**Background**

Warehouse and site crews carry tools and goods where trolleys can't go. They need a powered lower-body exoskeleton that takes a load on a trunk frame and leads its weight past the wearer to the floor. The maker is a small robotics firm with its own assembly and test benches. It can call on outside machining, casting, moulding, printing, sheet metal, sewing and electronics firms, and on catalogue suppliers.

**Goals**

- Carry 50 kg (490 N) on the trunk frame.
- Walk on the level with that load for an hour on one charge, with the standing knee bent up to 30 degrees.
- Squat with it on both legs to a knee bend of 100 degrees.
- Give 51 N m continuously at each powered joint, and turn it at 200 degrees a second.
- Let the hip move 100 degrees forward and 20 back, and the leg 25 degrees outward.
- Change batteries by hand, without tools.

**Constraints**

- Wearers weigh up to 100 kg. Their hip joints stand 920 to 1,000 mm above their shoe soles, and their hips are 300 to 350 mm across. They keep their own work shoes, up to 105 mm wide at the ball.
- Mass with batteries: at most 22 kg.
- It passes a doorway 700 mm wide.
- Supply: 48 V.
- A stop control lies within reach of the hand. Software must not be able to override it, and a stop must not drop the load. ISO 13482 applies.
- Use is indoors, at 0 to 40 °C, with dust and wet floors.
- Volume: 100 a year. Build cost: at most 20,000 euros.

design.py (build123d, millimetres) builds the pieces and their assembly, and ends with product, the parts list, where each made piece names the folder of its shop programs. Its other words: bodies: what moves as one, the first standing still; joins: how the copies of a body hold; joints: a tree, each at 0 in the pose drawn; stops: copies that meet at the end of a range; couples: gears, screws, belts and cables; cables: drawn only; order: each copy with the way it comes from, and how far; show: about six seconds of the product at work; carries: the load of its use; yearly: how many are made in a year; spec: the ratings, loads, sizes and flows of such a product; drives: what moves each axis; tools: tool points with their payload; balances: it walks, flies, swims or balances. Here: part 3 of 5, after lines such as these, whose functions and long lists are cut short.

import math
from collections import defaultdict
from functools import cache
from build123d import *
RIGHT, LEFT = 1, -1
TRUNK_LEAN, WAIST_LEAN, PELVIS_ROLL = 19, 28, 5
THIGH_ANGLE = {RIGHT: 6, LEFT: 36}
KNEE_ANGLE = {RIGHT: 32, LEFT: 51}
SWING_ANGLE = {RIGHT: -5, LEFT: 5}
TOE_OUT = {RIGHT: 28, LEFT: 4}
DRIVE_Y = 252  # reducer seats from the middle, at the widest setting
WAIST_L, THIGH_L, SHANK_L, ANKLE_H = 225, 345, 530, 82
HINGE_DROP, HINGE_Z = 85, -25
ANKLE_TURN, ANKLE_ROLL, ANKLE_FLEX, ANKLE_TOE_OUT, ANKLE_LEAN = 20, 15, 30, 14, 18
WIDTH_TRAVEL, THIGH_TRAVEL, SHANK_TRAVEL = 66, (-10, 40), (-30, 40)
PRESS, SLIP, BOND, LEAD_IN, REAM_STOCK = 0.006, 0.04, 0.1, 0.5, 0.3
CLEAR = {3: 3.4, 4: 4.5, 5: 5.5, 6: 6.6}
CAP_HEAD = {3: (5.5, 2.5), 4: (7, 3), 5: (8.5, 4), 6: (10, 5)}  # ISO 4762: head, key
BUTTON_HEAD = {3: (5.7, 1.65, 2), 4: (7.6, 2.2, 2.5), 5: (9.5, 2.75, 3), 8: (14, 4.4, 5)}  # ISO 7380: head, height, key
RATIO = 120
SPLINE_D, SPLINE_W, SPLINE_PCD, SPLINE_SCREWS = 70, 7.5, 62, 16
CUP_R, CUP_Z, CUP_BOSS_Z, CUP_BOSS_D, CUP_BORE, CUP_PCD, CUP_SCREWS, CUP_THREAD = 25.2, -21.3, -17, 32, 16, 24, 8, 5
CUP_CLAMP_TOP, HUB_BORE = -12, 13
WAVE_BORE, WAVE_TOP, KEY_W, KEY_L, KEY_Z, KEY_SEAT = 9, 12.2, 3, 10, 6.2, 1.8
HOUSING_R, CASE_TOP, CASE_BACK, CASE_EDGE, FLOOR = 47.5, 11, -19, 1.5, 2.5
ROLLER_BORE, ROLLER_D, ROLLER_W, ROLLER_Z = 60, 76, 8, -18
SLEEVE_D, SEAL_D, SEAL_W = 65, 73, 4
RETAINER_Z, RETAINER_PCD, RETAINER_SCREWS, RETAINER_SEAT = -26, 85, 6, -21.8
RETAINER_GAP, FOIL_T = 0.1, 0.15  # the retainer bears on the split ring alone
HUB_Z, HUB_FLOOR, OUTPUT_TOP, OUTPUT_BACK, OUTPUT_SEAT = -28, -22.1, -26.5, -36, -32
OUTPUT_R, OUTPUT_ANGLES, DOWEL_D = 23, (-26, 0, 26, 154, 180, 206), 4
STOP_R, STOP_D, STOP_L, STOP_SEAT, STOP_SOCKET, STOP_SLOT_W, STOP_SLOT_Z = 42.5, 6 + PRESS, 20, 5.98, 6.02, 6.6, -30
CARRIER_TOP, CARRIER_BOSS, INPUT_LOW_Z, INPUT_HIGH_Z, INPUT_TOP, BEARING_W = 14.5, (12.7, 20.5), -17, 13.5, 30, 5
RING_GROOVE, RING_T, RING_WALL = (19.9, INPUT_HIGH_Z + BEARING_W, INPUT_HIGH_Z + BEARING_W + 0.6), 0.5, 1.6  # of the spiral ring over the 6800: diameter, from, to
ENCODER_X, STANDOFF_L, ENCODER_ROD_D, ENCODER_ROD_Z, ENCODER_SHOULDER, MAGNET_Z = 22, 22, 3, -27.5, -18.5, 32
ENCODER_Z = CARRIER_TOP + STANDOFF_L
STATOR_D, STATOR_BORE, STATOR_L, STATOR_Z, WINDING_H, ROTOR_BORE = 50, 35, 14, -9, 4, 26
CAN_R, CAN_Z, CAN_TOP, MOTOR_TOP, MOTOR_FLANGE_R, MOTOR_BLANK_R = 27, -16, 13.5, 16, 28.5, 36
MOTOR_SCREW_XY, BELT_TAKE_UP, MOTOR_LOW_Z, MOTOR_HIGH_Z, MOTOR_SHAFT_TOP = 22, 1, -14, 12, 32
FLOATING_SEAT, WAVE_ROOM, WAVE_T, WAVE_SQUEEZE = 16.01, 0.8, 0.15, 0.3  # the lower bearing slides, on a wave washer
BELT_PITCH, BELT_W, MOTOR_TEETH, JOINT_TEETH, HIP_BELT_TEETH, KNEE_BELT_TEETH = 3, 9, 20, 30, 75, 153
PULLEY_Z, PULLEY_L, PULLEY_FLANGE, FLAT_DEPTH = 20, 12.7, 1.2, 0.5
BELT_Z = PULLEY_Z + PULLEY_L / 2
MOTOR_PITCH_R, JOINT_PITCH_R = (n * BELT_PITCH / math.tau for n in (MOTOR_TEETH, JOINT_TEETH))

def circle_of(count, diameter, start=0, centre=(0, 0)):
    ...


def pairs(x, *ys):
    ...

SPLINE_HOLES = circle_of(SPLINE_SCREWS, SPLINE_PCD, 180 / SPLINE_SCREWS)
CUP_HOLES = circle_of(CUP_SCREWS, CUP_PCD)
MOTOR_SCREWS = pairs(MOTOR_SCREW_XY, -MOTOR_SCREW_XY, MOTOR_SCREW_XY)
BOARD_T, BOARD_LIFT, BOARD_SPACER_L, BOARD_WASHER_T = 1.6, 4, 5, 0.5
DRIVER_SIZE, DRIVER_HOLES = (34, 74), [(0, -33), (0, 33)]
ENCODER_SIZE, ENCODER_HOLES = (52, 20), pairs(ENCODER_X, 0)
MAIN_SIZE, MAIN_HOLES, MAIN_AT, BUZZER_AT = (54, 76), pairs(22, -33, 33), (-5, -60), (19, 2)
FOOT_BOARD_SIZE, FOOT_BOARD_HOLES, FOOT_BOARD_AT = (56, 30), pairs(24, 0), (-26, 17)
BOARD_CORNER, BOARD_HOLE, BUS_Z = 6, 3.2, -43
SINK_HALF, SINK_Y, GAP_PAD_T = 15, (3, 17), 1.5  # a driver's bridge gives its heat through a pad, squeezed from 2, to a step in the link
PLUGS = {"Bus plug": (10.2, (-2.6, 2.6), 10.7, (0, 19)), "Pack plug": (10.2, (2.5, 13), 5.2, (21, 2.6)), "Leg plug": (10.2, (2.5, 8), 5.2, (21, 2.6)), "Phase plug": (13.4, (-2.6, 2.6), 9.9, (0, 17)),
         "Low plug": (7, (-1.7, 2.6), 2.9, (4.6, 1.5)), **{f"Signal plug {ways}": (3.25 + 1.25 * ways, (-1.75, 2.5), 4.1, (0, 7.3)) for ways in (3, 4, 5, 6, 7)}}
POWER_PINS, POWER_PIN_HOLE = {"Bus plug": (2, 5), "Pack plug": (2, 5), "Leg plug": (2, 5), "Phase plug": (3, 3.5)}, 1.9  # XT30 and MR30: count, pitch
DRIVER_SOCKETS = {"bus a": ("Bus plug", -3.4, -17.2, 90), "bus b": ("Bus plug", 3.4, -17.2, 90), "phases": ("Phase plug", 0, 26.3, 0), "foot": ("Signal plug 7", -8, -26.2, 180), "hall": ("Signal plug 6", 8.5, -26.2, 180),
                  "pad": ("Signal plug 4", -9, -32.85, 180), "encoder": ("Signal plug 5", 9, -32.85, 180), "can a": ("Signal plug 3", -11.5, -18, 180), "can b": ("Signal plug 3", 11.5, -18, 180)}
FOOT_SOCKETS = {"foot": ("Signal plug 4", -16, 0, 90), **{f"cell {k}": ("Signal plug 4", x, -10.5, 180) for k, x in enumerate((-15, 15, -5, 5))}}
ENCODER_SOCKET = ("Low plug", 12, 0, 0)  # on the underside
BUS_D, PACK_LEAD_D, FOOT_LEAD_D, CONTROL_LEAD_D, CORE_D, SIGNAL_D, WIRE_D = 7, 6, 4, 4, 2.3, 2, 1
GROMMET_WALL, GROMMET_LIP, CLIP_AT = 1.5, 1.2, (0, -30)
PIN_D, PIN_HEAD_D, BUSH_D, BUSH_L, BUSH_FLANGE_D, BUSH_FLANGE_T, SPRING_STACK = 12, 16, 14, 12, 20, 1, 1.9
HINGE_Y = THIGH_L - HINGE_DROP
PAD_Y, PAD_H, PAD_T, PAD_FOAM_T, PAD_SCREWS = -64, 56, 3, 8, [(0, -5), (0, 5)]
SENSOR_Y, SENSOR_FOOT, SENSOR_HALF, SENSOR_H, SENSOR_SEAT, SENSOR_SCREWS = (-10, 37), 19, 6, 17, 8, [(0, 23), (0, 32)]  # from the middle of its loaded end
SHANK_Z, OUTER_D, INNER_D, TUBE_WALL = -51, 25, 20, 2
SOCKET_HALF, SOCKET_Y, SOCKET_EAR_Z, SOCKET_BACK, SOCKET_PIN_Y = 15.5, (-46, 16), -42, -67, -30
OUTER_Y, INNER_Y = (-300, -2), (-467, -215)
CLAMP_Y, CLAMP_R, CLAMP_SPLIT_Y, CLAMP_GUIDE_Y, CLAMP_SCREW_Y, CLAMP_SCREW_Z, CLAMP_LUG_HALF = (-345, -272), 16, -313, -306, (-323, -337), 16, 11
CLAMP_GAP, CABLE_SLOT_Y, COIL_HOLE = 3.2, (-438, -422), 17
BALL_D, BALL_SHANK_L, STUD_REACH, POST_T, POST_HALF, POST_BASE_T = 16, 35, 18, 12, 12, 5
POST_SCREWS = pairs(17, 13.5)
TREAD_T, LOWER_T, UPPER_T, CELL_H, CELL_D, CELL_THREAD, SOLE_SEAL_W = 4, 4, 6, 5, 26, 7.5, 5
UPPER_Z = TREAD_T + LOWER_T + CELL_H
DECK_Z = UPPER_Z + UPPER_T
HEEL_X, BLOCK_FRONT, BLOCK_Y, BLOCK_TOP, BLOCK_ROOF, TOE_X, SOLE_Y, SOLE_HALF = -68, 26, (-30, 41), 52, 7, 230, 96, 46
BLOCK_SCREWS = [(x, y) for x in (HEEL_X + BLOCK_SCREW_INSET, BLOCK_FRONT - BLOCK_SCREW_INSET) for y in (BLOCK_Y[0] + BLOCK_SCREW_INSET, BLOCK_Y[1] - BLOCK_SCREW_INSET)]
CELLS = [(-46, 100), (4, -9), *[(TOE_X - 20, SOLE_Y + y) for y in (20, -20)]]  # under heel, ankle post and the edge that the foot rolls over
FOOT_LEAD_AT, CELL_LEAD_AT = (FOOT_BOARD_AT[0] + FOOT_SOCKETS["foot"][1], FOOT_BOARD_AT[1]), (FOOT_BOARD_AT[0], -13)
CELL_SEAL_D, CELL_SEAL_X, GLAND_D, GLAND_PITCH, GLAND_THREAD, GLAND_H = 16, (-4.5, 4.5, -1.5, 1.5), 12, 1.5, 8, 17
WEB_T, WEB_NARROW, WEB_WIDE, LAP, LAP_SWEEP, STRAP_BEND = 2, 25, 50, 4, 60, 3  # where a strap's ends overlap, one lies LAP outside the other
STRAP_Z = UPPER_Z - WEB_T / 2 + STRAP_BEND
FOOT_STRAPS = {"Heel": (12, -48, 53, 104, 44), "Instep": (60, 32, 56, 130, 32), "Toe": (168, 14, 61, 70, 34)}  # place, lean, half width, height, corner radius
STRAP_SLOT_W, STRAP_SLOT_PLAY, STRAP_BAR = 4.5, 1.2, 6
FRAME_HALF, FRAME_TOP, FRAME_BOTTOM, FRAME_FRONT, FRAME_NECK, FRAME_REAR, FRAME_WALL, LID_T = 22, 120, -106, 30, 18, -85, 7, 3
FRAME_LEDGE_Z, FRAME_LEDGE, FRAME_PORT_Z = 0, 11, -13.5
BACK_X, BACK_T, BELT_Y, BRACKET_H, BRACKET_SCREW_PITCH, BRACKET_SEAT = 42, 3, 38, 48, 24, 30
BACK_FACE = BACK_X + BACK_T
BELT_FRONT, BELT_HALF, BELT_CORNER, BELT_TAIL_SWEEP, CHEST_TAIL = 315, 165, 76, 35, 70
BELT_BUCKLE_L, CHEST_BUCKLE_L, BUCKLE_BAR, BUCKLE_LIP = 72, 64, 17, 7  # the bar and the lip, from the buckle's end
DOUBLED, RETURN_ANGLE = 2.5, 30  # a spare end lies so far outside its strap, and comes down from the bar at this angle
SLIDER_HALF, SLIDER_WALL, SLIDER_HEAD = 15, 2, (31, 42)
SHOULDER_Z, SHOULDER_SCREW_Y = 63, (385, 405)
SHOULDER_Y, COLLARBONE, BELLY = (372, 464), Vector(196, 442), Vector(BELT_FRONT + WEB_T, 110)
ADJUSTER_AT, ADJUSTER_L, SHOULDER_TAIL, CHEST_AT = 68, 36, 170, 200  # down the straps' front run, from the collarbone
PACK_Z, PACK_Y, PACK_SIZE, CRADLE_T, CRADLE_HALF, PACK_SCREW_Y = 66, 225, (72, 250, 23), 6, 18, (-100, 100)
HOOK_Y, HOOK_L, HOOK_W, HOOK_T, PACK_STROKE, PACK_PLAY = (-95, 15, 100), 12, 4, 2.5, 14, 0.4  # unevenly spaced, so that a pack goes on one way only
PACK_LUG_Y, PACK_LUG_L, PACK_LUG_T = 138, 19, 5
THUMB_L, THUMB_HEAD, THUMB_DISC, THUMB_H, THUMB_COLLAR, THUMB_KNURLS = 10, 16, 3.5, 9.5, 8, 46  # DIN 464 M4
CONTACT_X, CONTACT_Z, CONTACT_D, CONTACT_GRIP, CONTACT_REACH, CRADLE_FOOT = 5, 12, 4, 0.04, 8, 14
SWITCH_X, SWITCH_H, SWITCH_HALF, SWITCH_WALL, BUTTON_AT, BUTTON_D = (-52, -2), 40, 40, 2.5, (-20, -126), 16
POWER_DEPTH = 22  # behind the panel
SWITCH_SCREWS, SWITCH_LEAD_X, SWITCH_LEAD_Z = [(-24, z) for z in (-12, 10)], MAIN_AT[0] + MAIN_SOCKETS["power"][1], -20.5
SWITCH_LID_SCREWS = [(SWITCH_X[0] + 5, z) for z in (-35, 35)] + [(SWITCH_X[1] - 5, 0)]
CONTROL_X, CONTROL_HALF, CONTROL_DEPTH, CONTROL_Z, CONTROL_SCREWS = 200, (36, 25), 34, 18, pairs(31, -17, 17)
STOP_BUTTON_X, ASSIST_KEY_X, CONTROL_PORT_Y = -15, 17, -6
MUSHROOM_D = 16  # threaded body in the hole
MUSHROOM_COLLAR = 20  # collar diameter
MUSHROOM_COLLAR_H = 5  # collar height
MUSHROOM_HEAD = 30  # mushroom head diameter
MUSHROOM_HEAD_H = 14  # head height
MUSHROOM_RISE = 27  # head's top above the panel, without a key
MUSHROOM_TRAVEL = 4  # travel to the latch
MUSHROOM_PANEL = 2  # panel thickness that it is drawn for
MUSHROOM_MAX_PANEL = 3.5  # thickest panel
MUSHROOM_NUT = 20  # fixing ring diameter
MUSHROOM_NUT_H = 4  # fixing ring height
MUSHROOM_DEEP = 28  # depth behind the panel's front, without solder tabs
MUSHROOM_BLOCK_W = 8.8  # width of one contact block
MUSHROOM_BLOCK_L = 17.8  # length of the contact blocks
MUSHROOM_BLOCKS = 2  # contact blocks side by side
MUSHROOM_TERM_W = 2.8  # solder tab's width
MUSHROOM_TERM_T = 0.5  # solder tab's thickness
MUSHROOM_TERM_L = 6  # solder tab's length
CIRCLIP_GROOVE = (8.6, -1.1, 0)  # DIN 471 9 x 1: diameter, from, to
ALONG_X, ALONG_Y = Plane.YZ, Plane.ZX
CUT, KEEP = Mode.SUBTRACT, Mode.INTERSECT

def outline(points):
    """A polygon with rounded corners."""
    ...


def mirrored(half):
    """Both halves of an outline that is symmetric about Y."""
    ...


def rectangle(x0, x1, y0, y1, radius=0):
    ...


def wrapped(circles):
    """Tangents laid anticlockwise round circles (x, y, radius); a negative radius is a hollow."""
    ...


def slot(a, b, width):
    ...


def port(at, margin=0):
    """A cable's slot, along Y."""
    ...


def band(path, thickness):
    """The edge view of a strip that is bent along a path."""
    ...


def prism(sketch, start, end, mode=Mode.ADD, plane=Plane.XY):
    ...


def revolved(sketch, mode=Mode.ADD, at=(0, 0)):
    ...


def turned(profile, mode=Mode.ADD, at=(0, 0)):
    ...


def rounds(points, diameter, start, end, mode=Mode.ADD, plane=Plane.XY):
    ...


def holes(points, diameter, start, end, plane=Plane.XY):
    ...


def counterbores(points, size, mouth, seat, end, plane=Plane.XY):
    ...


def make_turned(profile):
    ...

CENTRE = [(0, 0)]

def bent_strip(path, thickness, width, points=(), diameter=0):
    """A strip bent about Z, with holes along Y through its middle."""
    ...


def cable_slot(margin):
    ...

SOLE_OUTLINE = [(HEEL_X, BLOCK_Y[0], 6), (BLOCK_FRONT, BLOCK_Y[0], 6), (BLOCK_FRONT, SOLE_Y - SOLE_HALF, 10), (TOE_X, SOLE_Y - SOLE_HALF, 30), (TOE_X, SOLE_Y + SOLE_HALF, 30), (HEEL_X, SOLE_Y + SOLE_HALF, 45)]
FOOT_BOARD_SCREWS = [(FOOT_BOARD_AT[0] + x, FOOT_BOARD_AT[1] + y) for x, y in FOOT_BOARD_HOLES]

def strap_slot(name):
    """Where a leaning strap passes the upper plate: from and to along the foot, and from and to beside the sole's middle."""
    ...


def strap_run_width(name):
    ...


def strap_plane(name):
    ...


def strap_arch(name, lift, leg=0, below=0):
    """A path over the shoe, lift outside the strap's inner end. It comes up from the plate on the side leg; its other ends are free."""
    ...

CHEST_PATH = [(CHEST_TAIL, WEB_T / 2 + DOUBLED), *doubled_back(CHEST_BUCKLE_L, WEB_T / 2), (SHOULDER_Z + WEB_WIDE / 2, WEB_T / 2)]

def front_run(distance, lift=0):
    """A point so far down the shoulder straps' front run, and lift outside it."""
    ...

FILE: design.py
SHOULDER_PATH = [(BACK_FACE + WEB_T / 2, SHOULDER_Y[0]), (BACK_FACE + WEB_T / 2, SHOULDER_Y[1], 45), (*front_run(0, LAP), 70), front_run(SHOULDER_TAIL, LAP)]
FRONT_PATH = [front_run(ADJUSTER_AT - ADJUSTER_L / 2), (BELLY.X, BELLY.Y, 120), (BELLY.X, BELT_Y + SLIDER_HEAD[0] + SLIDER_WALL)]


def make_front_strap():
    """Sewn to its slider on the belt; it carries the buckle that the shoulder strap is pulled through."""
    return bent_strip(FRONT_PATH, WEB_T, WEB_WIDE)


def make_shoulder_strap():
    with BuildPart() as strap:
        prism(band(SHOULDER_PATH, WEB_T), -WEB_WIDE / 2, WEB_WIDE / 2)
        holes([(y, 0) for y in SHOULDER_SCREW_Y], CLEAR[4], BACK_X, BACK_X + 10, ALONG_X)
    return strap.part


def make_chest_strap():
    return bent_strip(CHEST_PATH, WEB_T, WEB_NARROW)


def make_switch_box():
    (x0, x1), low = SWITCH_X, FRAME_BOTTOM - SWITCH_H + SWITCH_WALL
    bosses = [(z, x) for x, z in SWITCH_LID_SCREWS]
    with BuildPart() as box:
        prism(rectangle(-SWITCH_HALF, SWITCH_HALF, x0, x1, 3), low, FRAME_BOTTOM, plane=ALONG_Y)
        prism(rectangle(SWITCH_WALL - SWITCH_HALF, SWITCH_HALF - SWITCH_WALL, x0 + SWITCH_WALL, x1 - SWITCH_WALL, 1), low, FRAME_BOTTOM - SWITCH_WALL, CUT, ALONG_Y)
        rounds(bosses, 8, low, low + 8, plane=ALONG_Y)
        holes(bosses, 4, low, low + 6, ALONG_Y)
        holes([BUTTON_AT], BUTTON_D + 0.3, 0, SWITCH_HALF)
        holes([(z, x) for x, z in SWITCH_SCREWS], CLEAR[4], FRAME_BOTTOM - SWITCH_WALL, FRAME_BOTTOM, ALONG_Y)
        holes([(SWITCH_LEAD_Z, SWITCH_LEAD_X)], 9, FRAME_BOTTOM - SWITCH_WALL, FRAME_BOTTOM, ALONG_Y)
    return box.part


def make_switch_lid():
    low = FRAME_BOTTOM - SWITCH_H
    with BuildPart() as lid:
        prism(rectangle(-SWITCH_HALF, SWITCH_HALF, *SWITCH_X, 3), low, low + SWITCH_WALL, plane=ALONG_Y)
        holes([(z, x) for x, z in SWITCH_LID_SCREWS], CLEAR[3], low, low + SWITCH_WALL, ALONG_Y)
    return lid.part


def control_outline(inset=0):
    x, y = (half - inset for half in CONTROL_HALF)
    return rectangle(-x, x, -y, y, 4 - inset)


def make_control_box():
    """Open toward the belt"""
    with BuildPart() as box:
        prism(control_outline(), SWITCH_WALL, CONTROL_DEPTH)
        chamfer(box.edges().group_by(Axis.Z)[-1], CASE_EDGE)
        prism(control_outline(SWITCH_WALL), SWITCH_WALL, CONTROL_DEPTH - SWITCH_WALL, CUT)
        rounds(CONTROL_SCREWS, 7.5, SWITCH_WALL, SWITCH_WALL + 8)
        holes(CONTROL_SCREWS, 4, SWITCH_WALL, SWITCH_WALL + 6)
        holes([(CONTROL_Z, x) for x in (STOP_BUTTON_X, ASSIST_KEY_X)], BUTTON_D + 0.3, 0, CONTROL_HALF[1], ALONG_Y)
        prism(port((CONTROL_PORT_Y, CONTROL_Z)), 0, CONTROL_HALF[0], CUT, ALONG_X)
    return box.part


def make_control_lid():
    with BuildPart() as lid:
        prism(control_outline(), 0, SWITCH_WALL)
        holes(CONTROL_SCREWS, CLEAR[3], 0, SWITCH_WALL)
    return lid.part


# ---------------------------------------------------------------- bought parts

def hexagon(across_flats):
    return outline(circle_of(6, across_flats / math.cos(math.radians(30))))

def make_cap_screw(size, length):
    head, key = CAP_HEAD[size]
    with BuildPart() as screw:
        turned([(0, -length), (size / 2, -length), (size / 2, 0), (head / 2, 0), (head / 2, size), (0, size)])
        prism(hexagon(key), size / 2, size, CUT)
    return screw.part


def make_button_screw(size, length):
    head, height, key = BUTTON_HEAD[size]
    with BuildPart() as screw:
        turned([(0, -length), (size / 2, -length), (size / 2, 0), (head / 2, 0), (head / 2, 0.25 * height), (0.24 * head, height), (0, height)])
        prism(hexagon(key), 0.4 * height, height, CUT)
    return screw.part


def make_set_screw(size, length):
    with BuildPart() as screw:
        rounds(CENTRE, size, -length, 0)
        prism(hexagon(size / 2), -size / 2, 0, CUT)
    return screw.part


def make_pin(diameter, start, end):
    return make_turned([(0, start), (diameter / 2, start, 0.2), (diameter / 2, end, 0.2), (0, end)])


def make_circular_spline():
    with BuildPart() as ring:
        turned([(CUP_R + 0.25, 0), (SPLINE_D / 2, 0, 0.7), (SPLINE_D / 2, SPLINE_W, 0.7), (CUP_R + 0.25, SPLINE_W)])
        holes(SPLINE_HOLES, 3.5, 0, SPLINE_W)
    return ring.part


def make_flexspline():
    boss = CUP_BOSS_D / 2
    with BuildPart() as cup:
        turned([(CUP_BORE / 2, CUP_Z), (boss, CUP_Z), (boss, CUP_Z + 0.3), (CUP_R - 0.3, CUP_Z + 0.3, 2.1), (CUP_R - 0.3, -0.6), (CUP_R, 0), (CUP_R, SPLINE_W), (CUP_R - 0.9, SPLINE_W),
                (CUP_R - 0.9, CUP_Z + 0.9, 1.8), (boss, CUP_Z + 0.9), (boss, CUP_BOSS_Z), (CUP_BORE / 2, CUP_BOSS_Z)])
        holes(CUP_HOLES, CLEAR[CUP_THREAD], CUP_Z, CUP_BOSS_Z)
    return cup.part


def make_wave_generator():
    with BuildPart() as plug:
        turned([(WAVE_BORE / 2, 0), (24.1, 0), (24.1, 7.2), (22.2, 7.2), (22.2, 5.5), (19.4, 5.5), (19.4, 7.2), (10.45, 7.2), (10.45, WAVE_TOP), (WAVE_BORE / 2, WAVE_TOP)])
        prism(rectangle(-KEY_W / 2, KEY_W / 2, 0, WAVE_BORE / 2 + 1.4), 0, WAVE_TOP, CUT)
    return plug.part


def make_key():
    with BuildPart() as key:
        prism(slot((KEY_Z - (KEY_L - KEY_W) / 2, 0), (KEY_Z + (KEY_L - KEY_W) / 2, 0), KEY_W), WAVE_BORE / 2 - KEY_SEAT, WAVE_BORE / 2 - KEY_SEAT + KEY_W, plane=ALONG_Y)
    return key.part


def make_circlip():
    with BuildPart() as clip:
        revolved(rectangle(CIRCLIP_GROOVE[0] / 2, 6, -1, 0))
        prism(rectangle(-0.6, 0.6, -7, 0), -1, 0, CUT)
    return clip.part


ROLLER_PITCH_R = (ROLLER_BORE + ROLLER_D) / 4


def make_roller_outer_ring():
    r = ROLLER_PITCH_R + 0.2
    return make_turned([(r, 0), (ROLLER_D / 2, 0, 0.4), (ROLLER_D / 2, ROLLER_W, 0.4), (r, ROLLER_W), (r, 6), (r + 2, 4), (r, 2)])


def make_roller_inner_ring():
    r = ROLLER_PITCH_R
    return make_turned([(ROLLER_BORE / 2, 0, 0.4), (r - 0.2, 0), (r - 0.2, 2), (r, 2), (r + 2, 4), (r, 6), (r - 0.2, 6), (r - 0.2, ROLLER_W), (ROLLER_BORE / 2, ROLLER_W, 0.4)])


def make_bearing_ring(bore, diameter, balls=0, race=0):
    ridge, groove = ([(d / 2, BEARING_W / 2 - h), (d / 2 + h, BEARING_W / 2), (d / 2, BEARING_W / 2 + h)] if h else [] for d, h in ((diameter, balls), (bore, race)))
    return make_turned([(bore / 2, 0, 0.2), (diameter / 2, 0, 0.2), *ridge, (diameter / 2, BEARING_W, 0.2), (bore / 2, BEARING_W, 0.2), *groove[::-1]])


def make_wave_washer(seat):
    """Drawn higher than its room, by what it is squeezed."""
    crest, trough, rim = -WAVE_T / 2, WAVE_T / 2 - WAVE_ROOM - WAVE_SQUEEZE, seat / 2
    with BuildPart() as washer:
        prism(band(mirrored([(rim, crest), (0.75 * rim, crest, 6), (1.5, trough, 6)]), WAVE_T), -rim, rim, plane=ALONG_X)
        revolved(rectangle(round(0.75 * rim), rim - 0.1, -2, 1), KEEP)
    return washer.part


def make_spiral_ring():
    """Its two turns are drawn as one"""
    groove, start, _ = RING_GROOVE
    with BuildPart() as ring:
        revolved(rectangle(groove / 2 - RING_WALL, groove / 2, start, start + RING_T))
        prism(rectangle(-2, 2, -groove, 0), start, start + RING_T, CUT)
    return ring.part


def make_lip_seal():
    lip, rim = SLEEVE_D / 2, SEAL_D / 2
    return make_turned([(lip + 0.8, 0), (rim, 0), (rim, SEAL_W, 0.3), (rim - 1.2, SEAL_W), (rim - 1.2, 1.2), (lip + 1.6, 1.2), (lip + 0.8, 3.4), (lip, 3.4), (lip, 2.6)])


def make_stator():
    with BuildPart() as stack:
        revolved(rectangle(STATOR_BORE / 2, STATOR_D / 2, STATOR_Z, STATOR_Z + STATOR_L))
        with Locations((0, 0, STATOR_Z + STATOR_L / 2)), PolarLocations(STATOR_BORE / 2, 18):
            Box(2.4, 1.2, STATOR_L, mode=CUT)
        inner, outer, top = STATOR_BORE / 2 + 1.3, STATOR_D / 2 - 1.6, STATOR_Z + STATOR_L + WINDING_H
        turned([(inner, STATOR_Z - WINDING_H, 1.2), (outer, STATOR_Z - WINDING_H, 1.2), (outer, top, 1.2), (inner, top, 1.2)])  # end windings
        revolved(rectangle(inner - 0.9, outer - 0.3, top, top + 2.5))  # Hall board
    return stack.part


def make_rotor():
    with BuildPart() as rotor:
        revolved(rectangle(ROTOR_BORE / 2, STATOR_BORE / 2 - 0.6, STATOR_Z - 2, STATOR_Z + STATOR_L + 2))
        with Locations((0, 0, STATOR_Z + STATOR_L / 2)), PolarLocations(STATOR_BORE / 2 - 0.6, 20):
            Box(4.3, 0.5, STATOR_L + 4, mode=CUT)
    return rotor.part


BELT_LAND, BELT_BACK, TOOTH_H = 0.38, 0.8, 1.15  # HTD 3M, from the pitch line


def make_pulley(teeth, bore, start, length, flanged):
    tip = teeth * BELT_PITCH / math.tau - BELT_LAND
    with BuildPart() as pulley:
        with BuildSketch(Plane.XY.offset(start)):
            Circle(tip)
            with PolarLocations(tip, teeth):
                Rectangle(2.56, 1.9, mode=CUT)
        extrude(amount=length)
        for z in (start, start + length - PULLEY_FLANGE) if flanged else ():
            rounds(CENTRE, round(2 * tip + 4.5), z, z + PULLEY_FLANGE)
        holes(CENTRE, bore, start, start + length)
        holes([(BELT_Z, 0)], 3, 0, tip, ALONG_Y)
    return pulley.part


def make_belt(centres):
    def loop(height):
        return wrapped([(0, 0, JOINT_PITCH_R + height), (0, centres, MOTOR_PITCH_R + height)])

    slant = math.degrees(math.asin((JOINT_PITCH_R - MOTOR_PITCH_R) / centres))
    with BuildPart() as belt:
        with BuildSketch(Plane.XY.offset(BELT_Z - BELT_W / 2)):
            add(loop(BELT_BACK))
            add(loop(-BELT_LAND), mode=CUT)
            for side in (-1, 1):  # teeth are drawn on the free runs only
                with Locations([Rot(0, 0, side * slant) * Pos(side * (JOINT_PITCH_R - BELT_LAND - TOOTH_H / 2 + 0.1), y) for y in range(9, int(centres) - 6, BELT_PITCH)]):
                    Rectangle(TOOTH_H + 0.2, 1.6)
        extrude(amount=BELT_W)
    return belt.part


def make_standoff():
    with BuildPart() as standoff:
        prism(hexagon(5.5), 0, STANDOFF_L)
        rounds(CENTRE, 3, -6, 0)
        holes(CENTRE, 3, STANDOFF_L - 7, STANDOFF_L)
    return standoff.part


def make_hinge_bush():
    return make_turned([(PIN_D / 2, BUSH_FLANGE_T - BUSH_L), (BUSH_D / 2, BUSH_FLANGE_T - BUSH_L, 0.3), (BUSH_D / 2, 0), (BUSH_FLANGE_D / 2, 0), (BUSH_FLANGE_D / 2, BUSH_FLANGE_T), (PIN_D / 2, BUSH_FLANGE_T, 0.6)])


def make_disc_springs():
    """Two nested springs DIN 2093 A 16, 2.15 high when free."""
    return make_turned([(4.1, SPRING_STACK - 1.8), (7.5, 0), (8, 0), (8, 1.8), (4.6, SPRING_STACK), (4.1, SPRING_STACK)])


def make_ball_socket():
    """The shank lies along Z, the mouth looks along Y."""
    with BuildPart() as socket:
        Sphere(12)
        turned([(0, 6), (7.5, 6), (7.5, 16), (9, 18), (9, BALL_SHANK_L - 8), (0, BALL_SHANK_L - 8)])
        prism(hexagon(19), BALL_SHANK_L - 8, BALL_SHANK_L)
        holes(CENTRE, 12, BALL_SHANK_L - 16, BALL_SHANK_L)
        Sphere(BALL_D / 2 + 0.03, mode=CUT)
        with Locations(Rot(-90, 0, 0) * Pos(0, 0, 8.5)):
            Cone(6.6, 13, 11, mode=CUT)
    return socket.part


def make_ball_stud():
    with BuildPart() as stud:
        Sphere(BALL_D / 2)
        turned([(0, 0), (4.2, 0), (4.2, 11), (6, STUD_REACH - 4), (6, STUD_REACH + POST_T, 0.8), (0, STUD_REACH + POST_T)])
        prism(hexagon(16), STUD_REACH - 4, STUD_REACH)
    return stud.part


def make_load_cell():
    with BuildPart() as cell:
        turned([(0, 0), (7, 0), (7, 0.6), (CELL_D / 2, 0.6), (CELL_D / 2, CELL_H), (6, CELL_H), (6, CELL_H + UPPER_T), (0, CELL_H + UPPER_T)])
        holes(CENTRE, 5, 0, CELL_THREAD)
    return cell.part


def make_pad_sensor():
    """A beam that bends along its Z: its upper end is screwed to the slide's lug, its lower end carries the pad's bracket."""
    with BuildPart() as beam:
        prism(outline([(SENSOR_Y[0], -SENSOR_H), (9, -SENSOR_H), (9, 1.5 - SENSOR_H), (SENSOR_Y[1], 1.5 - SENSOR_H), (SENSOR_Y[1], 0), (SENSOR_FOOT, 0), (SENSOR_FOOT, -1.5), (SENSOR_Y[0], -1.5)]), -SENSOR_HALF, SENSOR_HALF, plane=ALONG_X)
        holes([(13.2, -SENSOR_H / 2)], 10, -SENSOR_HALF, SENSOR_HALF, ALONG_X)
        counterbores(SENSOR_SCREWS, 4, -SENSOR_H, -SENSOR_SEAT, 0)
        holes(PAD_SCREWS, 4, -SENSOR_H, 0)
    return beam.part


def make_grommet(cable, wall):
    """Slit down one side, so that it goes round a finished lead; the slit is drawn shut"""
    with BuildPart() as grommet:
        prism(port((0, 0)), 0, wall)
        for z in (-GROMMET_LIP, wall):
            prism(port((0, 0), GROMMET_LIP), z, z + GROMMET_LIP)
        holes(CENTRE, cable, -GROMMET_LIP, wall + GROMMET_LIP)
    return grommet.part


def make_notch_grommet(cable):
    """Slit likewise; it slides into its notch, and the lid keeps it there."""
    half, lid = cable / 2 + GROMMET_WALL, -FRAME_HALF - FRAME_PORT_Z
    with BuildPart() as grommet:
        prism(rectangle(-half, half, lid, half), 0, FRAME_WALL)
        for z in (-GROMMET_LIP, FRAME_WALL):
            prism(rectangle(-half - GROMMET_LIP, half + GROMMET_LIP, lid, half + GROMMET_LIP, 1), z, z + GROMMET_LIP)
        holes(CENTRE, cable, -GROMMET_LIP, FRAME_WALL + GROMMET_LIP)
    return grommet.part


def make_gland():
    """With its slit seal out, the lead's plug passes the 8 mm bore."""
    with BuildPart() as gland:
        turned([(0, -GLAND_THREAD), (GLAND_D / 2, -GLAND_THREAD), (GLAND_D / 2, GLAND_H, 2), (0, GLAND_H)])
        for start, end in ((0, 4), (7, 14)):
            prism(hexagon(15), start, end)
        holes(CENTRE, 8, -GLAND_THREAD, 8)
        holes(CENTRE, FOOT_LEAD_D, 8, GLAND_H)
    return gland.part


def make_sole_seal():
    """Foam tape round the rim keeps dirt and water from between the plates, and is too soft to take load off the cells; drawn as it is squeezed."""
    x = strap_slot("Heel")[0] - STRAP_SLOT_PLAY
    bay = [(BLOCK_FRONT, BLOCK_Y[1], 6), (x, BLOCK_Y[1], 4), (x, SOLE_Y - SOLE_HALF, 4)]  # leaves the heel strap's outer slot outside
    with BuildPart() as tape:
        with BuildSketch():
            add(outline([*SOLE_OUTLINE[:2], *bay, *SOLE_OUTLINE[3:]]))
            offset(amount=-SOLE_SEAL_W, mode=CUT)
        extrude(amount=CELL_H)
        for name, (x, *_) in FOOT_STRAPS.items():
            prism(rectangle(x - strap_run_width(name) / 2, x + strap_run_width(name) / 2, BLOCK_Y[1], 2 * SOLE_Y), CELL_H - WEB_T, CELL_H, CUT)
    return tape.part


def make_lead_seal():
    with BuildPart() as seal:
        turned([(0, -2.5), (CELL_SEAL_D / 2, -2.5, LEAD_IN), (CELL_SEAL_D / 2, 0), (CELL_SEAL_D / 2 + 1.5, 0), (CELL_SEAL_D / 2 + 1.5, 2), (0, 2)])
        holes([(x, 0) for x in CELL_SEAL_X], SIGNAL_D, -2.5, 2)
    return seal.part


def make_cable_tie(cable):
    with BuildPart() as tie:
        rounds(CENTRE, cable + 2, 0, 2.5)
        prism(rectangle(-2.5, 2.5, cable / 2 + 0.2, cable / 2 + 3.8, 0.8), 0, 4.7)
        holes(CENTRE, cable, 0, 4.7)
    return tie.part


def make_cable_bush():
    bore, stem = FOOT_LEAD_D / 2, COIL_HOLE / 2
    return make_turned([(bore, OUTER_Y[1]), (stem, OUTER_Y[1], LEAD_IN), (stem, SOCKET_Y[1]), (stem + 1.5, SOCKET_Y[1]), (bore + GROMMET_WALL, SOCKET_Y[1] + 6), (bore, SOCKET_Y[1] + 6)])


def make_oval_grommet():
    with BuildPart() as grommet:
        revolved(rectangle(INNER_D / 2 - TUBE_WALL - 0.5, INNER_D / 2 + 0.8, *INNER_Y))
        prism(cable_slot(GROMMET_WALL) - cable_slot(0), 0, INNER_D, KEEP, ALONG_Y)
    return grommet.part


def make_plug(kind):
    """A board socket with its keyed plug. A power plug has its socket's section and holds by its contacts; the others latch."""
    width, (y0, y1), height, (y, z) = PLUGS[kind]
    with BuildPart() as plug:
        prism(rectangle(-width / 2, width / 2, y0, y1), 0, height)
        if kind in POWER_PINS:
            prism(rectangle(-width / 2, width / 2, y0, max(y, y1)), 0, max(z, height))
        elif y > y1:
            prism(rectangle(1 - width / 2, width / 2 - 1, y1, y), 0.4, height - 0.2)
            prism(rectangle(-width / 6, width / 6, (y0 + y1) / 2, (y1 + y) / 2), height - 0.2, 1.2 * height)
        else:
            prism(rectangle(1.2 - width / 2, width / 2 - 1.2, y0 + 0.3, y1 - 0.6), height, z)
            prism(rectangle(-width / 6, width / 6, y1 - 0.6, y1 + 0.6), height / 2, z - 0.5)
    return plug.part


def make_gap_pad():
    """Drawn as it is squeezed."""
    with BuildPart() as pad:
        prism(rectangle(-SINK_HALF, SINK_HALF, *SINK_Y, 1), -GAP_PAD_T, 0)
    return pad.part


def make_cable_clip():
    axis = [(OUTPUT_BACK - BUS_Z, 0)]
    with BuildPart() as clip:
        prism(rectangle(-9, 9, -9, 9, 2), 0, 2)
        rounds(axis, BUS_D + 3.5, -3, 3, plane=ALONG_Y)
        holes(axis, BUS_D + 0.2, -3, 3, ALONG_Y)
        prism(rectangle(-2, 2, -3, 3), axis[0][0], 15, CUT)
    return clip.part


def make_buckle(web, length):
    """The webbing runs along X and lies on z = 0. Each end goes round a bar, and its own pull pinches the spare end under the lip."""
    half, bar, top = web / 2 + 0.5, length / 2 - BUCKLE_BAR, 9
    with BuildPart() as buckle:
        prism(rectangle(-length / 2, length / 2, -web / 2 - 5, web / 2 + 5, 4), -3, top)
        chamfer(buckle.edges().group_by(Axis.Z)[-1], 2)
        for side in (-1, 1):
            prism(rectangle(*sorted((side * bar, side * length)), -half, half), -3, WEB_T + DOUBLED, CUT)
            prism(rectangle(*sorted((side * (bar - 5), side * (length / 2 - BUCKLE_LIP))), -half, half), -3, top, CUT)
        rounds([(WEB_T / 2 + STRAP_BEND, side * bar) for side in (-1, 1)], 2 * STRAP_BEND - WEB_T, -half, half, plane=ALONG_Y)
        prism(rectangle(-0.6, 0.6, -web, web), top - 2, top, CUT)
    return buckle.part


def make_belt_slider():
    """The belt and its spare end run through its eye along X, on z = 0; the front strap is sewn into its head."""
    half, eye = WEB_WIDE / 2 + 0.5, WEB_T + DOUBLED + 0.5
    with BuildPart() as slider:
        prism(outline(mirrored([(SLIDER_HALF, -half - 4, 3), (SLIDER_HALF, SLIDER_HEAD[0], 3), (half + 3, SLIDER_HEAD[0], 3), (half + 3, SLIDER_HEAD[1], 2)])), -SLIDER_WALL, eye + SLIDER_WALL)
        prism(rectangle(-half, half, -half, half), 0, eye, CUT)
        prism(rectangle(5 - SLIDER_HALF, SLIDER_HALF - 5, -half, half), -SLIDER_WALL, eye + SLIDER_WALL, CUT)
        prism(rectangle(-half, half, SLIDER_HEAD[0] + SLIDER_WALL, SLIDER_HEAD[1]), WEB_T, 2 * WEB_T + 0.5, CUT)
    return slider.part


def make_cam_buckle(web, length):
    """One end of the webbing is sewn into the slot under z = 0; the other end runs through along X, and the lever's cam bites it."""
    half = web / 2 + 0.5
    with BuildPart() as buckle:
        prism(rectangle(-length / 2, length / 2, -half - 3, half + 3, 3), 0, LAP + 7)
        chamfer(buckle.edges().group_by(Axis.Z)[-1], 1.5)
        prism(rectangle(-length, length, -half, half), LAP - WEB_T, LAP + 7, CUT)
        prism(rectangle(-5, 5, -half - 3, half + 3), -WEB_T - 2, 0)
        prism(rectangle(-5, 5, -half, half), -WEB_T, 0, CUT)
        prism(wrapped([(LAP + 3.1, 8 - length / 2, 3.5), (LAP + 5.5, length / 2 - 3, 1.2)]), -half, half, plane=ALONG_Y)
    return buckle.part


def make_hook_and_loop(name):
    """Both tapes, closed on each other."""
    return bent_strip(strap_arch(name, LAP / 2), LAP - WEB_T, WEB_NARROW)


def hook_plan(y, play=0, stroke=0):
    """A pair of the cradle's hooks, or the room that they need in the pack."""
    reach = CRADLE_HALF + HOOK_W + play
    return rectangle(-reach, reach, y - HOOK_L / 2 - 2 * play - stroke, y + HOOK_L / 2 + 2 * play)


def make_pack():
    """It drops over the cradle's hooks and slides down behind them onto the contacts. Its length is free, and a thumb screw in its lug's slot locks it."""
    width, length, depth = PACK_SIZE
    with BuildPart() as pack:
        prism(rectangle(-width / 2, width / 2, -length / 2, length / 2, 8), PACK_PLAY, CRADLE_T + depth)
        fillet(pack.edges().group_by(Axis.Z)[-1], 5)
        prism(rectangle(-CRADLE_HALF - PACK_PLAY, CRADLE_HALF + PACK_PLAY, -length, length), 0, CRADLE_T, CUT)
        for y in HOOK_Y:
            prism(hook_plan(y, PACK_PLAY, PACK_STROKE), CRADLE_T - HOOK_T - PACK_PLAY, CRADLE_T, CUT)
            prism(hook_plan(y - PACK_STROKE, PACK_PLAY), 0, CRADLE_T, CUT)
        prism(outline(mirrored([(12, length / 2), (12, length / 2 + PACK_LUG_L, 6)])), CRADLE_T, CRADLE_T + PACK_LUG_T)
        prism(slot((0, PACK_LUG_Y - 1), (0, PACK_LUG_Y + 1), CLEAR[4]), CRADLE_T, CRADLE_T + PACK_LUG_T, CUT)
        holes([(z, x) for x, z in pairs(CONTACT_X, CONTACT_Z)], CONTACT_D + CONTACT_GRIP, -length / 2, CONTACT_REACH + 2 - length / 2, ALONG_Y)  # sprung sockets that float in the case
    return pack.part


def make_pack_cradle():
    """The foot carries the pack, and six hooks hold it to the back."""
    width, length, depth = PACK_SIZE
    with BuildPart() as cradle:
        prism(rectangle(-CRADLE_HALF, CRADLE_HALF, -length / 2 - 8, length / 2 + PACK_LUG_L, 3), 0, CRADLE_T)
        prism(rectangle(-width / 2 + 6, width / 2 - 6, -length / 2 - CRADLE_FOOT, -length / 2, 3), 0, depth)
        for y in HOOK_Y:
            prism(hook_plan(y), CRADLE_T - HOOK_T, CRADLE_T)
        holes([(z, x) for x, z in pairs(CONTACT_X, CONTACT_Z)], CONTACT_D, -length / 2 - CRADLE_FOOT, -length / 2, ALONG_Y)
        holes([(0, y) for y in (*PACK_SCREW_Y, PACK_LUG_Y)], 4, 0, CRADLE_T)
    return cradle.part


def make_thumb_screw():
    with BuildPart() as screw:
        turned([(0, -THUMB_L), (2, -THUMB_L, 0.4), (2, 0), (THUMB_COLLAR / 2, 0), (THUMB_COLLAR / 2, THUMB_H - THUMB_DISC), (THUMB_HEAD / 2, THUMB_H - THUMB_DISC, LEAD_IN), (THUMB_HEAD / 2, THUMB_H, LEAD_IN), (0, THUMB_H)])
        with Locations((0, 0, THUMB_H - THUMB_DISC / 2)), PolarLocations(THUMB_HEAD / 2, THUMB_KNURLS):
            Box(0.6, 0.6, THUMB_DISC, rotation=(0, 0, 45), mode=CUT)
    return screw.part


def make_push_button():
    return make_turned([(0, -POWER_DEPTH), (BUTTON_D / 2, -POWER_DEPTH), (BUTTON_D / 2, 0), (9.5, 0), (9.5, 2, 1), (6.5, 2), (6.5, 1), (5, 1), (5, 2.2), (0, 2.2)])


def make_mushroom_body():
    with BuildPart() as body:
        Cylinder(MUSHROOM_COLLAR / 2, MUSHROOM_COLLAR_H, align=(Align.CENTER, Align.CENTER, Align.MIN))
        fillet(body.edges().group_by(Axis.Z)[-1], 1.2)
        Cylinder(MUSHROOM_D / 2, MUSHROOM_MAX_PANEL + MUSHROOM_NUT_H + 2, rotation=(180, 0, 0), align=(Align.CENTER, Align.CENTER, Align.MIN))
        with Locations((0, 0, MUSHROOM_COLLAR_H)):
            Cylinder(0.41 * MUSHROOM_D + 0.15, 2 * MUSHROOM_TRAVEL + 2, mode=Mode.SUBTRACT)  # the head's stem slides here
    return body.part


def make_mushroom_head():
    with BuildPart() as head:
        with Locations((0, 0, MUSHROOM_RISE - MUSHROOM_HEAD_H / 2)):
            Cylinder(MUSHROOM_HEAD / 2, MUSHROOM_HEAD_H)
        fillet(head.edges().group_by(Axis.Z)[-1], 0.5 * MUSHROOM_HEAD_H)
        fillet(head.edges().group_by(Axis.Z)[0], 1.5)
        with Locations((0, 0, MUSHROOM_COLLAR_H - 0.8)):
            Cylinder(0.41 * MUSHROOM_D, MUSHROOM_RISE - MUSHROOM_COLLAR_H - 2, align=(Align.CENTER, Align.CENTER, Align.MIN))
        with BuildSketch(Plane.XY.offset(MUSHROOM_RISE)):  # arrows that show the way to turn
            for a in (0, 120, 240):
                SlotArc(CenterArc((0, 0), 0.19 * MUSHROOM_HEAD, a, 60), 0.035 * MUSHROOM_HEAD)
                with Locations(Location((0.19 * MUSHROOM_HEAD * math.cos(math.radians(a)), 0.19 * MUSHROOM_HEAD * math.sin(math.radians(a)), 0), (0, 0, a + 30))):
                    RegularPolygon(0.07 * MUSHROOM_HEAD, 3)
        extrude(amount=-0.7, mode=Mode.SUBTRACT)
    return head.part


def make_mushroom_nut():
    with BuildPart() as nut:
        with Locations((0, 0, -MUSHROOM_PANEL - MUSHROOM_NUT_H / 2)):
            Cylinder(MUSHROOM_NUT / 2, MUSHROOM_NUT_H)
            with PolarLocations(MUSHROOM_NUT / 2, 12):
                Cylinder(0.05 * MUSHROOM_NUT, MUSHROOM_NUT_H, mode=Mode.SUBTRACT)
            Cylinder(MUSHROOM_D / 2, MUSHROOM_NUT_H, mode=Mode.SUBTRACT)
    return nut.part


def make_mushroom_contacts():
    top = -MUSHROOM_MAX_PANEL - MUSHROOM_NUT_H - 2
    with BuildPart() as contacts:
        with Locations((0, 0, top - 3)):
            Box(MUSHROOM_COLLAR, MUSHROOM_COLLAR, 6)  # coupling on the body's end
        fillet(contacts.edges().filter_by(Axis.Z), 2)
        with Locations((0, 0, (top - 6 - MUSHROOM_DEEP) / 2)):
            with GridLocations(MUSHROOM_BLOCK_W, 0, MUSHROOM_BLOCKS, 1):
                Box(MUSHROOM_BLOCK_W - 0.3, MUSHROOM_BLOCK_L, MUSHROOM_DEEP + top - 6)
        with Locations((0, 0, -MUSHROOM_DEEP - MUSHROOM_TERM_L / 2)):
            with GridLocations(MUSHROOM_BLOCK_W, MUSHROOM_BLOCK_L - 1.6 * MUSHROOM_TERM_W, MUSHROOM_BLOCKS, 2):
                Box(MUSHROOM_TERM_W, MUSHROOM_TERM_T, MUSHROOM_TERM_L)
    return contacts.part


def make_nut(size, across_flats, height):
    with BuildPart() as nut:
        prism(hexagon(across_flats), 0, height)
        holes(CENTRE, size, 0, height)
    return nut.part


# ---------------------------------------------------------------- the frames of the pose

FLIP, UPRIGHT = Rot(180, 0, 0), Rot(-90, 0, 0)  # UPRIGHT lays a piece's Z up its link
X, Y, Z = Vector(1, 0, 0), Vector(0, 1, 0), Vector(0, 0, 1)
SIDES = {RIGHT: "right", LEFT: "left"}


def spot(frame, *point):
    return (frame * Pos(*point)).position


def way(frame, direction):
    return spot(frame, *direction) - frame.position


def listed(vector):
    return [round(v, 5) for v in vector]


def leg_frames(side, hip_height):
    hip = Pos(0, 0, hip_height) * Rot(-PELVIS_ROLL, 0, 0) * Pos(0, -side * DRIVE_Y, 0) * Rot(0, 0, 90 - 90 * side) * Rot(90, 0, 0)
    fork = hip * Rot(0, 0, side * THIGH_ANGLE[side])
    slide = fork * Pos(0, -HINGE_DROP, HINGE_Z) * Rot(-SWING_ANGLE[side], 0, 0)
    thigh = slide * Pos(0, -HINGE_Y, -HINGE_Z)
    shank = thigh * Rot(0, 0, -side * KNEE_ANGLE[side])
    return {"waist": hip * Rot(0, 0, side * WAIST_LEAN), "fork": fork, "slide": slide, "thigh": thigh, "shank": shank, "tube": shank * Pos(0, 0, SHANK_Z) * UPRIGHT}


HIP_HEIGHT = ANKLE_H - spot(leg_frames(LEFT, 0)["tube"], 0, 0, -SHANK_L).Z
LEGS = {side: leg_frames(side, HIP_HEIGHT) for side in SIDES}
for side, frames in LEGS.items():
    ankle = spot(frames["tube"], 0, 0, -SHANK_L)
    heel_lift = math.degrees(math.asin(ankle.Z / math.hypot(TOE_X, ANKLE_H)) - math.atan2(ANKLE_H, TOE_X))
    frames["foot"] = Pos(ankle) * Rot(0, 0, -side * TOE_OUT[side]) * Rot(0, heel_lift, 0) * Pos(0, 0, -ANKLE_H)
TRUNK = LEGS[RIGHT]["waist"] * Pos(0, WAIST_L, -DRIVE_Y) * Rot(0, 0, -WAIST_LEAN - TRUNK_LEAN)
BACK = TRUNK * Pos(BACK_X, 0, 0) * Rot(0, 90, 0)
MAIN_PLACE = Pos(*MAIN_AT, FRAME_LEDGE_Z - BOARD_SPACER_L) * FLIP  # its sockets face the lid
MAIN_BOARD = TRUNK * MAIN_PLACE
CONTROL = TRUNK * Pos(CONTROL_X, BELT_Y, -BELT_HALF - WEB_T / 2) * Rot(0, 180, 0)


# ---------------------------------------------------------------- places, joins and order

PLACES, BODIES = defaultdict(list), defaultdict(list, pelvis=[])
JOINS, JOINTS, STOPS, COUPLES, DRIVES, CABLES = [], [], [], [], [], []


def put(piece, body, place, **joins):
    """Places one copy, joins it to others (glue=copy, press=copy, ...) and gives its name."""
    PLACES[piece].append(place)
    name = f"{piece}-{len(PLACES[piece])}"
    BODIES[body].append(name)
    JOINS.extend([name, other, how] for how, other in joins.items())
    return name


def last(piece):
    return f"{piece}-{len(PLACES[piece])}"


def step(names, frame=None, direction=Z, travel=60, **more):
    names = [names] if isinstance(names, str) else names
    return {"put": names, **({"from": listed(way(frame, direction)), "travel": travel} if frame else {}), **more}


def group(name, steps, frame, direction=Z, travel=80):
    return [{"group": name, "steps": steps}, step("@" + name, frame, direction, travel)]


def fit(piece, body, frame, points, z, outward=1, travel=50, **joins):
    """One step: copies that stand on the level z of a frame, and come from the side outward."""
    return step([put(piece, body, frame * Pos(*p, z) * (FLIP if outward < 0 else Pos()), **joins) for p in points], frame, Z * outward, travel)


def ties(cable, body, frame, points, wall, outward=1, turn=0):
    """A tie round each cable, behind its grommet, takes the pull off the plug."""
    return step([put(f"Cable tie {cable}", body, frame * Pos(*p, wall + outward * GROMMET_LIP) * Rot(0, 0, turn) * (FLIP if outward < 0 else Pos())) for p in points], in_place="tied")


def board_screws(body, board, points):
    return [fit("Washer M3", body, board, points, BOARD_T), fit("Button screw M3x12", body, board, points, BOARD_T + BOARD_WASHER_T)]


def socket_at(board, socket):
    return board * Pos(*socket[1:3], BOARD_T) * Rot(0, 0, socket[3])


def with_sockets(piece, body, place, sockets):
    """The steps that fit a board, after its sockets are soldered on."""
    board = put(piece, body, place)
    return group(board.lower(), [step(board), step([put(socket[0], body, socket_at(place, socket), solder=board) for socket in sockets.values()], place, travel=25)], place)


ENCODER_PLUG = Pos(*ENCODER_SOCKET[1:3], ENCODER_Z) * Rot(0, 180, 0)


def bearing(size, place, housing, shaft, seat="press", floats=False):
    """Both rings of a bearing; housing and shaft are (body, copy)."""
    return [put(f"{size} outer ring", housing[0], place, **({} if floats else {"press": housing[1]})), put(f"{size} inner ring", shaft[0], place, **{seat: shaft[1]})]


def joint(name, kind, on, moves, frame, axis, **more):
    JOINTS.append({"name": name, "type": kind, "on": on, "moves": moves, "at": listed(frame.position), "axis": listed(way(frame, axis)), **more})


def build_motor(name, body, at):
    rotor = name + " rotor"
    can, cap, shaft = put("Motor can", body, at), put("Motor cap", body, at), put("Motor shaft", rotor, at)
    return [step(can),
            fit("Wave washer", body, at, CENTRE, MOTOR_LOW_Z),
            step(bearing("Bearing 688", at * Pos(0, 0, MOTOR_LOW_Z), (body, can), (rotor, shaft), floats=True), at),
            step(put("Motor stator", body, at, glue=can), at),
            *group(rotor, [step(shaft), step(put("Motor rotor", rotor, at, glue=shaft), at, -Z)], at),
            *group(name + " motor cap", [step(cap), step(bearing("Bearing 688", at * Pos(0, 0, MOTOR_HIGH_Z), (body, cap), (rotor, shaft)), at, -Z)], at),
            fit("Motor spacer", rotor, at, CENTRE, MOTOR_HIGH_Z + BEARING_W), step(put("Motor pulley", rotor, at), at),
            fit("Set screw M3x4", rotor, at * ALONG_Y.location, [(BELT_Z, 0)], 4 - FLAT_DEPTH + 4, travel=15)]

def build_drive(name, body, link, at, moves, out, motor, board, stop_angle, axis, limits):
    """All that a link holds of its joint's drive. at is the link's frame, out that of the link that it moves."""
    spins, ring = name + " input", at * Rot(0, 0, stop_angle)
    hub, clamp, shaft = put("Output hub", moves, out), put("Cup clamp", moves, out), put("Input shaft", spins, at)
    retainer, carrier, rod = put("Bearing retainer", body, ring), put("Input carrier", body, at), put("Encoder rod", moves, out, glue=clamp)
    steps = [
        *group(name + " output", [
            step(hub), step(bearing("Crossed roller", at * Pos(0, 0, ROLLER_Z), (body, link), (moves, hub)), at, -Z),
            step(put("Seal sleeve", moves, out), at, -Z), step(put("Dowel", moves, out * Pos(0, OUTPUT_R, HUB_FLOOR - 12), press=hub), at, -Z)], at, -Z),
        *group(name + " retainer", [
            step(retainer), step(put("Lip seal", body, at * Pos(0, 0, RETAINER_Z), press=retainer), at, -Z),
            step(put("Stop pin", body, ring * Pos(0, -STOP_R, STOP_SLOT_Z + 0.5), press=retainer), at, -Z)], at, -Z),
        fit("Cap screw M4x10", body, ring, circle_of(RETAINER_SCREWS, RETAINER_PCD), RETAINER_SEAT, -1),
        # Eight M5 of class 12.9 at 7 N m press with 7 kN each; on a 12 mm radius they hold 200 N m even if the foils grip with only 0.3
        fit("Friction foil", moves, out, CENTRE, HUB_FLOOR), step(put("Cup shim", moves, out), at), fit("Friction foil", moves, out, CENTRE, CUP_Z - FOIL_T),
        step(put("Flexspline", moves, out), at),
        *group(name + " cup clamp", [
            step(clamp), step(rod, at), fit("Input wave washer", moves, out, CENTRE, INPUT_LOW_Z),
            step(bearing("Bearing 686", at * Pos(0, 0, INPUT_LOW_Z), (moves, clamp), (spins, shaft), "glue", floats=True), at)], at),
        fit("Cap screw M5x16", moves, out, CUP_HOLES, CUP_CLAMP_TOP),
        step(put("Circular spline", body, at), at),
        *group(spins, [
            step(shaft), step(put("Key", spins, at), at, Y, 15), step(put("Wave generator", spins, at), at, -Z),
            step(put("Circlip", spins, at, snap=shaft), at, -Z)], at),
        *group(name + " carrier", [
            step(carrier), step(bearing("Bearing 6800", at * Pos(0, 0, INPUT_HIGH_Z), (body, carrier), (spins, shaft), "glue"), at), step(put("Spiral ring", body, at, snap=carrier), at)], at),
        fit("Cap screw M3x20", body, at, SPLINE_HOLES, CARRIER_TOP),
        fit("Joint spacer", spins, at, CENTRE, INPUT_HIGH_Z + BEARING_W), step(put("Joint pulley", spins, at), at),
        fit("Set screw M3x8", spins, at * ALONG_Y.location, [(BELT_Z, 0)], 5 - FLAT_DEPTH + 8, travel=20),
        step(put("Gap pad", body, board, glue=link), board), *with_sockets("Driver board", body, board, DRIVER_SOCKETS),
        fit("Button screw M3x8", body, board, DRIVER_HOLES, BOARD_T),
        *group(name + " motor", build_motor(name, body, motor), at),
        fit("Cap screw M3x12", body, motor, MOTOR_SCREWS, MOTOR_TOP),
        step(belt := put("Hip belt" if "hip" in name else "Knee belt", body, at), in_place="wound"),  # looped round the motor's pulley and slid onto the joint's
        *group(name + " magnet", [step(put("Magnet cup", moves, out)), step(put("Encoder magnet", moves, out * Pos(0, 0, MAGNET_Z), glue=last("Magnet cup")), at)], at),
        fit("Standoff", body, at, ENCODER_HOLES, CARRIER_TOP),
        *group(name + " encoder", [step(put("Encoder board", body, at * Pos(0, 0, ENCODER_Z))), step(put("Low plug", body, at * ENCODER_PLUG, solder=last("Encoder board")), at, -Z)], at),
        fit("Button screw M3x6", body, at, ENCODER_HOLES, ENCODER_Z + BOARD_T)]
    joint(name, "hinge", body, moves, at, axis, range=limits)
    joint(spins, "hinge", body, spins, at, axis)
    joint(name + " rotor", "hinge", body, name + " rotor", motor, axis)
    COUPLES.append({"follows": spins, "drive": name, "ratio": -RATIO, "between": [last("Wave generator"), last("Flexspline")], "unit": True})
    COUPLES.append({"follows": name + " rotor", "drive": spins, "between": [last("Motor pulley"), last("Joint pulley")], "belt": belt})
    # 0.42 N m x 180 x 0.68 is 51 N m, and 19.4 A gives the reducer's peak of 113; the hip's driver stops at 16.3 A. 7600 rpm / 180 is 253 degrees a second.
    # Under an upright back, with the load's centre over the neck, a hip takes 44 N m on both legs and 88 on one; with it 200 mm behind the neck's rear face, about 100 and 201.
    # There, and in deeper steps under full load, the wearer gives the rest.
    DRIVES.append({"joint": name, "by": [last("Motor stator"), last("Motor rotor")], "rated": 51, "peak": 95 if "hip" in name else 113, "speed": 250, "brake": False})
    return steps


def foot_board(side):
    return Pos(FOOT_BOARD_AT[0], side * FOOT_BOARD_AT[1], DECK_Z + BOARD_SPACER_L)


def build_foot(side):
    at, body, hand = LEGS[side]["foot"], SIDES[side] + " foot", SIDES[side].title()
    post = at * Rot(0, 0, 90 - 90 * side + side * ANKLE_TOE_OUT)

    def own(points):
        return [(x, side * y) for x, y in points]

    def laid(z, thickness):  # a flat piece is turned over for the left foot
        return at * Pos(0, 0, z) if side == RIGHT else at * Pos(0, 0, z + thickness) * FLIP

    upper = put(hand + " upper plate", body, at)
    steps = [step(upper), step([put("Load cell", body, at * Pos(*p, UPPER_Z - CELL_H)) for p in own(CELLS)], at, -Z)]
    for name, (x, _, _, height, _) in FOOT_STRAPS.items():
        strap = at * Pos(x, side * SOLE_Y, STRAP_Z)
        arch, web = strap * strap_plane(name).location, put(name + " strap", body, strap, glue=upper)  # the plate takes its pull; a dab of glue keeps it from creeping round
        steps.append(step(web, in_place="threaded"))
        if name == "Instep":
            steps.append(step(put("Foot buckle", body, arch * Pos(-LAP / 2, height + WEB_T / 2) * UPRIGHT, sew=web), along=web))
        else:
            steps.append(step(put(name + " tape", body, arch, sew=web), arch, travel=30))
    steps += [
        fit("Lead seal", body, at, own([CELL_LEAD_AT]), DECK_Z, glue=upper),
        fit("Board spacer", body, at, own(FOOT_BOARD_SCREWS), DECK_Z),
        *with_sockets("Foot board", body, at * foot_board(side), FOOT_SOCKETS),
        *board_screws(body, at * foot_board(side), FOOT_BOARD_HOLES),
        # The lead is plugged first; the block slides down it onto a bead of sealant, and then the gland is tightened
        *group(body + " block", [step(put(hand + " heel block", body, at)), fit("Cable gland", body, at, own([FOOT_LEAD_AT]), BLOCK_TOP)], at),
        fit("Button screw M4x16", body, at, own(BLOCK_SCREWS), UPPER_Z, -1),
        step(put(hand + " sole seal", body, at * Pos(0, 0, UPPER_Z - CELL_H), glue=upper), at, -Z),
        step(put("Lower plate", body, laid(TREAD_T, LOWER_T)), at, -Z),
        fit("Button screw M5x10", body, at, own(CELLS), TREAD_T, -1),
        step(put("Tread", body, laid(0, TREAD_T), glue=last("Lower plate")), at, -Z)]
    ball = LEGS[side]["tube"] * Pos(0, 0, -SHANK_L)
    return steps + [
        step(put("Ankle post", body, post), at),
        fit("Cap screw M5x12", body, post, POST_SCREWS, BLOCK_TOP + POST_BASE_T),
        step([put("Ball stud", body, post * Pos(0, 0, ANKLE_H) * UPRIGHT), put("Ball socket", SIDES[side] + " lower shank", ball)], post, -Y, 30)]


def build_shank(side):
    at, tube, name = LEGS[side]["shank"], LEGS[side]["tube"], SIDES[side]
    body, lower = name + " shank", name + " lower shank"
    socket = put("Shank socket", body, at)
    outer, inner = put("Outer tube", body, tube, glue=socket), put("Inner tube", lower, tube)
    clamp = put("Shank clamp", body, tube, glue=outer)
    steps = [
        step(socket), step(outer, tube, -Z), step(put("Cable bush", body, tube, press=socket), tube),
        step(put("Tube pin", body, at * Pos(0, SOCKET_PIN_Y, SOCKET_BACK), press=socket), at, -Z),
        *group(lower, [
            step(inner), step(put("Tube guide", lower, tube * Pos(0, 0, INNER_Y[1]), glue=inner), tube), step(clamp, tube, -Z, 210),
            guide := fit("Button screw M5x8", body, tube * ALONG_Y.location, [(CLAMP_GUIDE_Y, 0)], CLAMP_R),
            fit("Cap screw M5x16", body, tube * ALONG_X.location, [(-CLAMP_SCREW_Z, y) for y in CLAMP_SCREW_Y], 6),
            step(put("Oval grommet", lower, tube, glue=inner), tube, Y),
            step(put("Ankle ferrule", lower, tube, glue=inner), tube, -Z),
            step(put("Ankle stud", lower, tube * Pos(0, 0, INNER_Y[0] - 2)), tube, -Z),
            step(put("Lock nut", lower, tube * Pos(0, 0, BALL_SHANK_L - SHANK_L)), tube, -Z)], tube, -Z, 110)]
    joint(name + " shank length", "slide", body, lower, tube * Pos(0, 0, CLAMP_SPLIT_Y), -Z, range=list(SHANK_TRAVEL), holds_by=[clamp, inner], lifted=True)
    STOPS.extend({"joint": name + " shank length", "at": end, "between": [guide["put"][0], inner]} for end in SHANK_TRAVEL)
    return steps
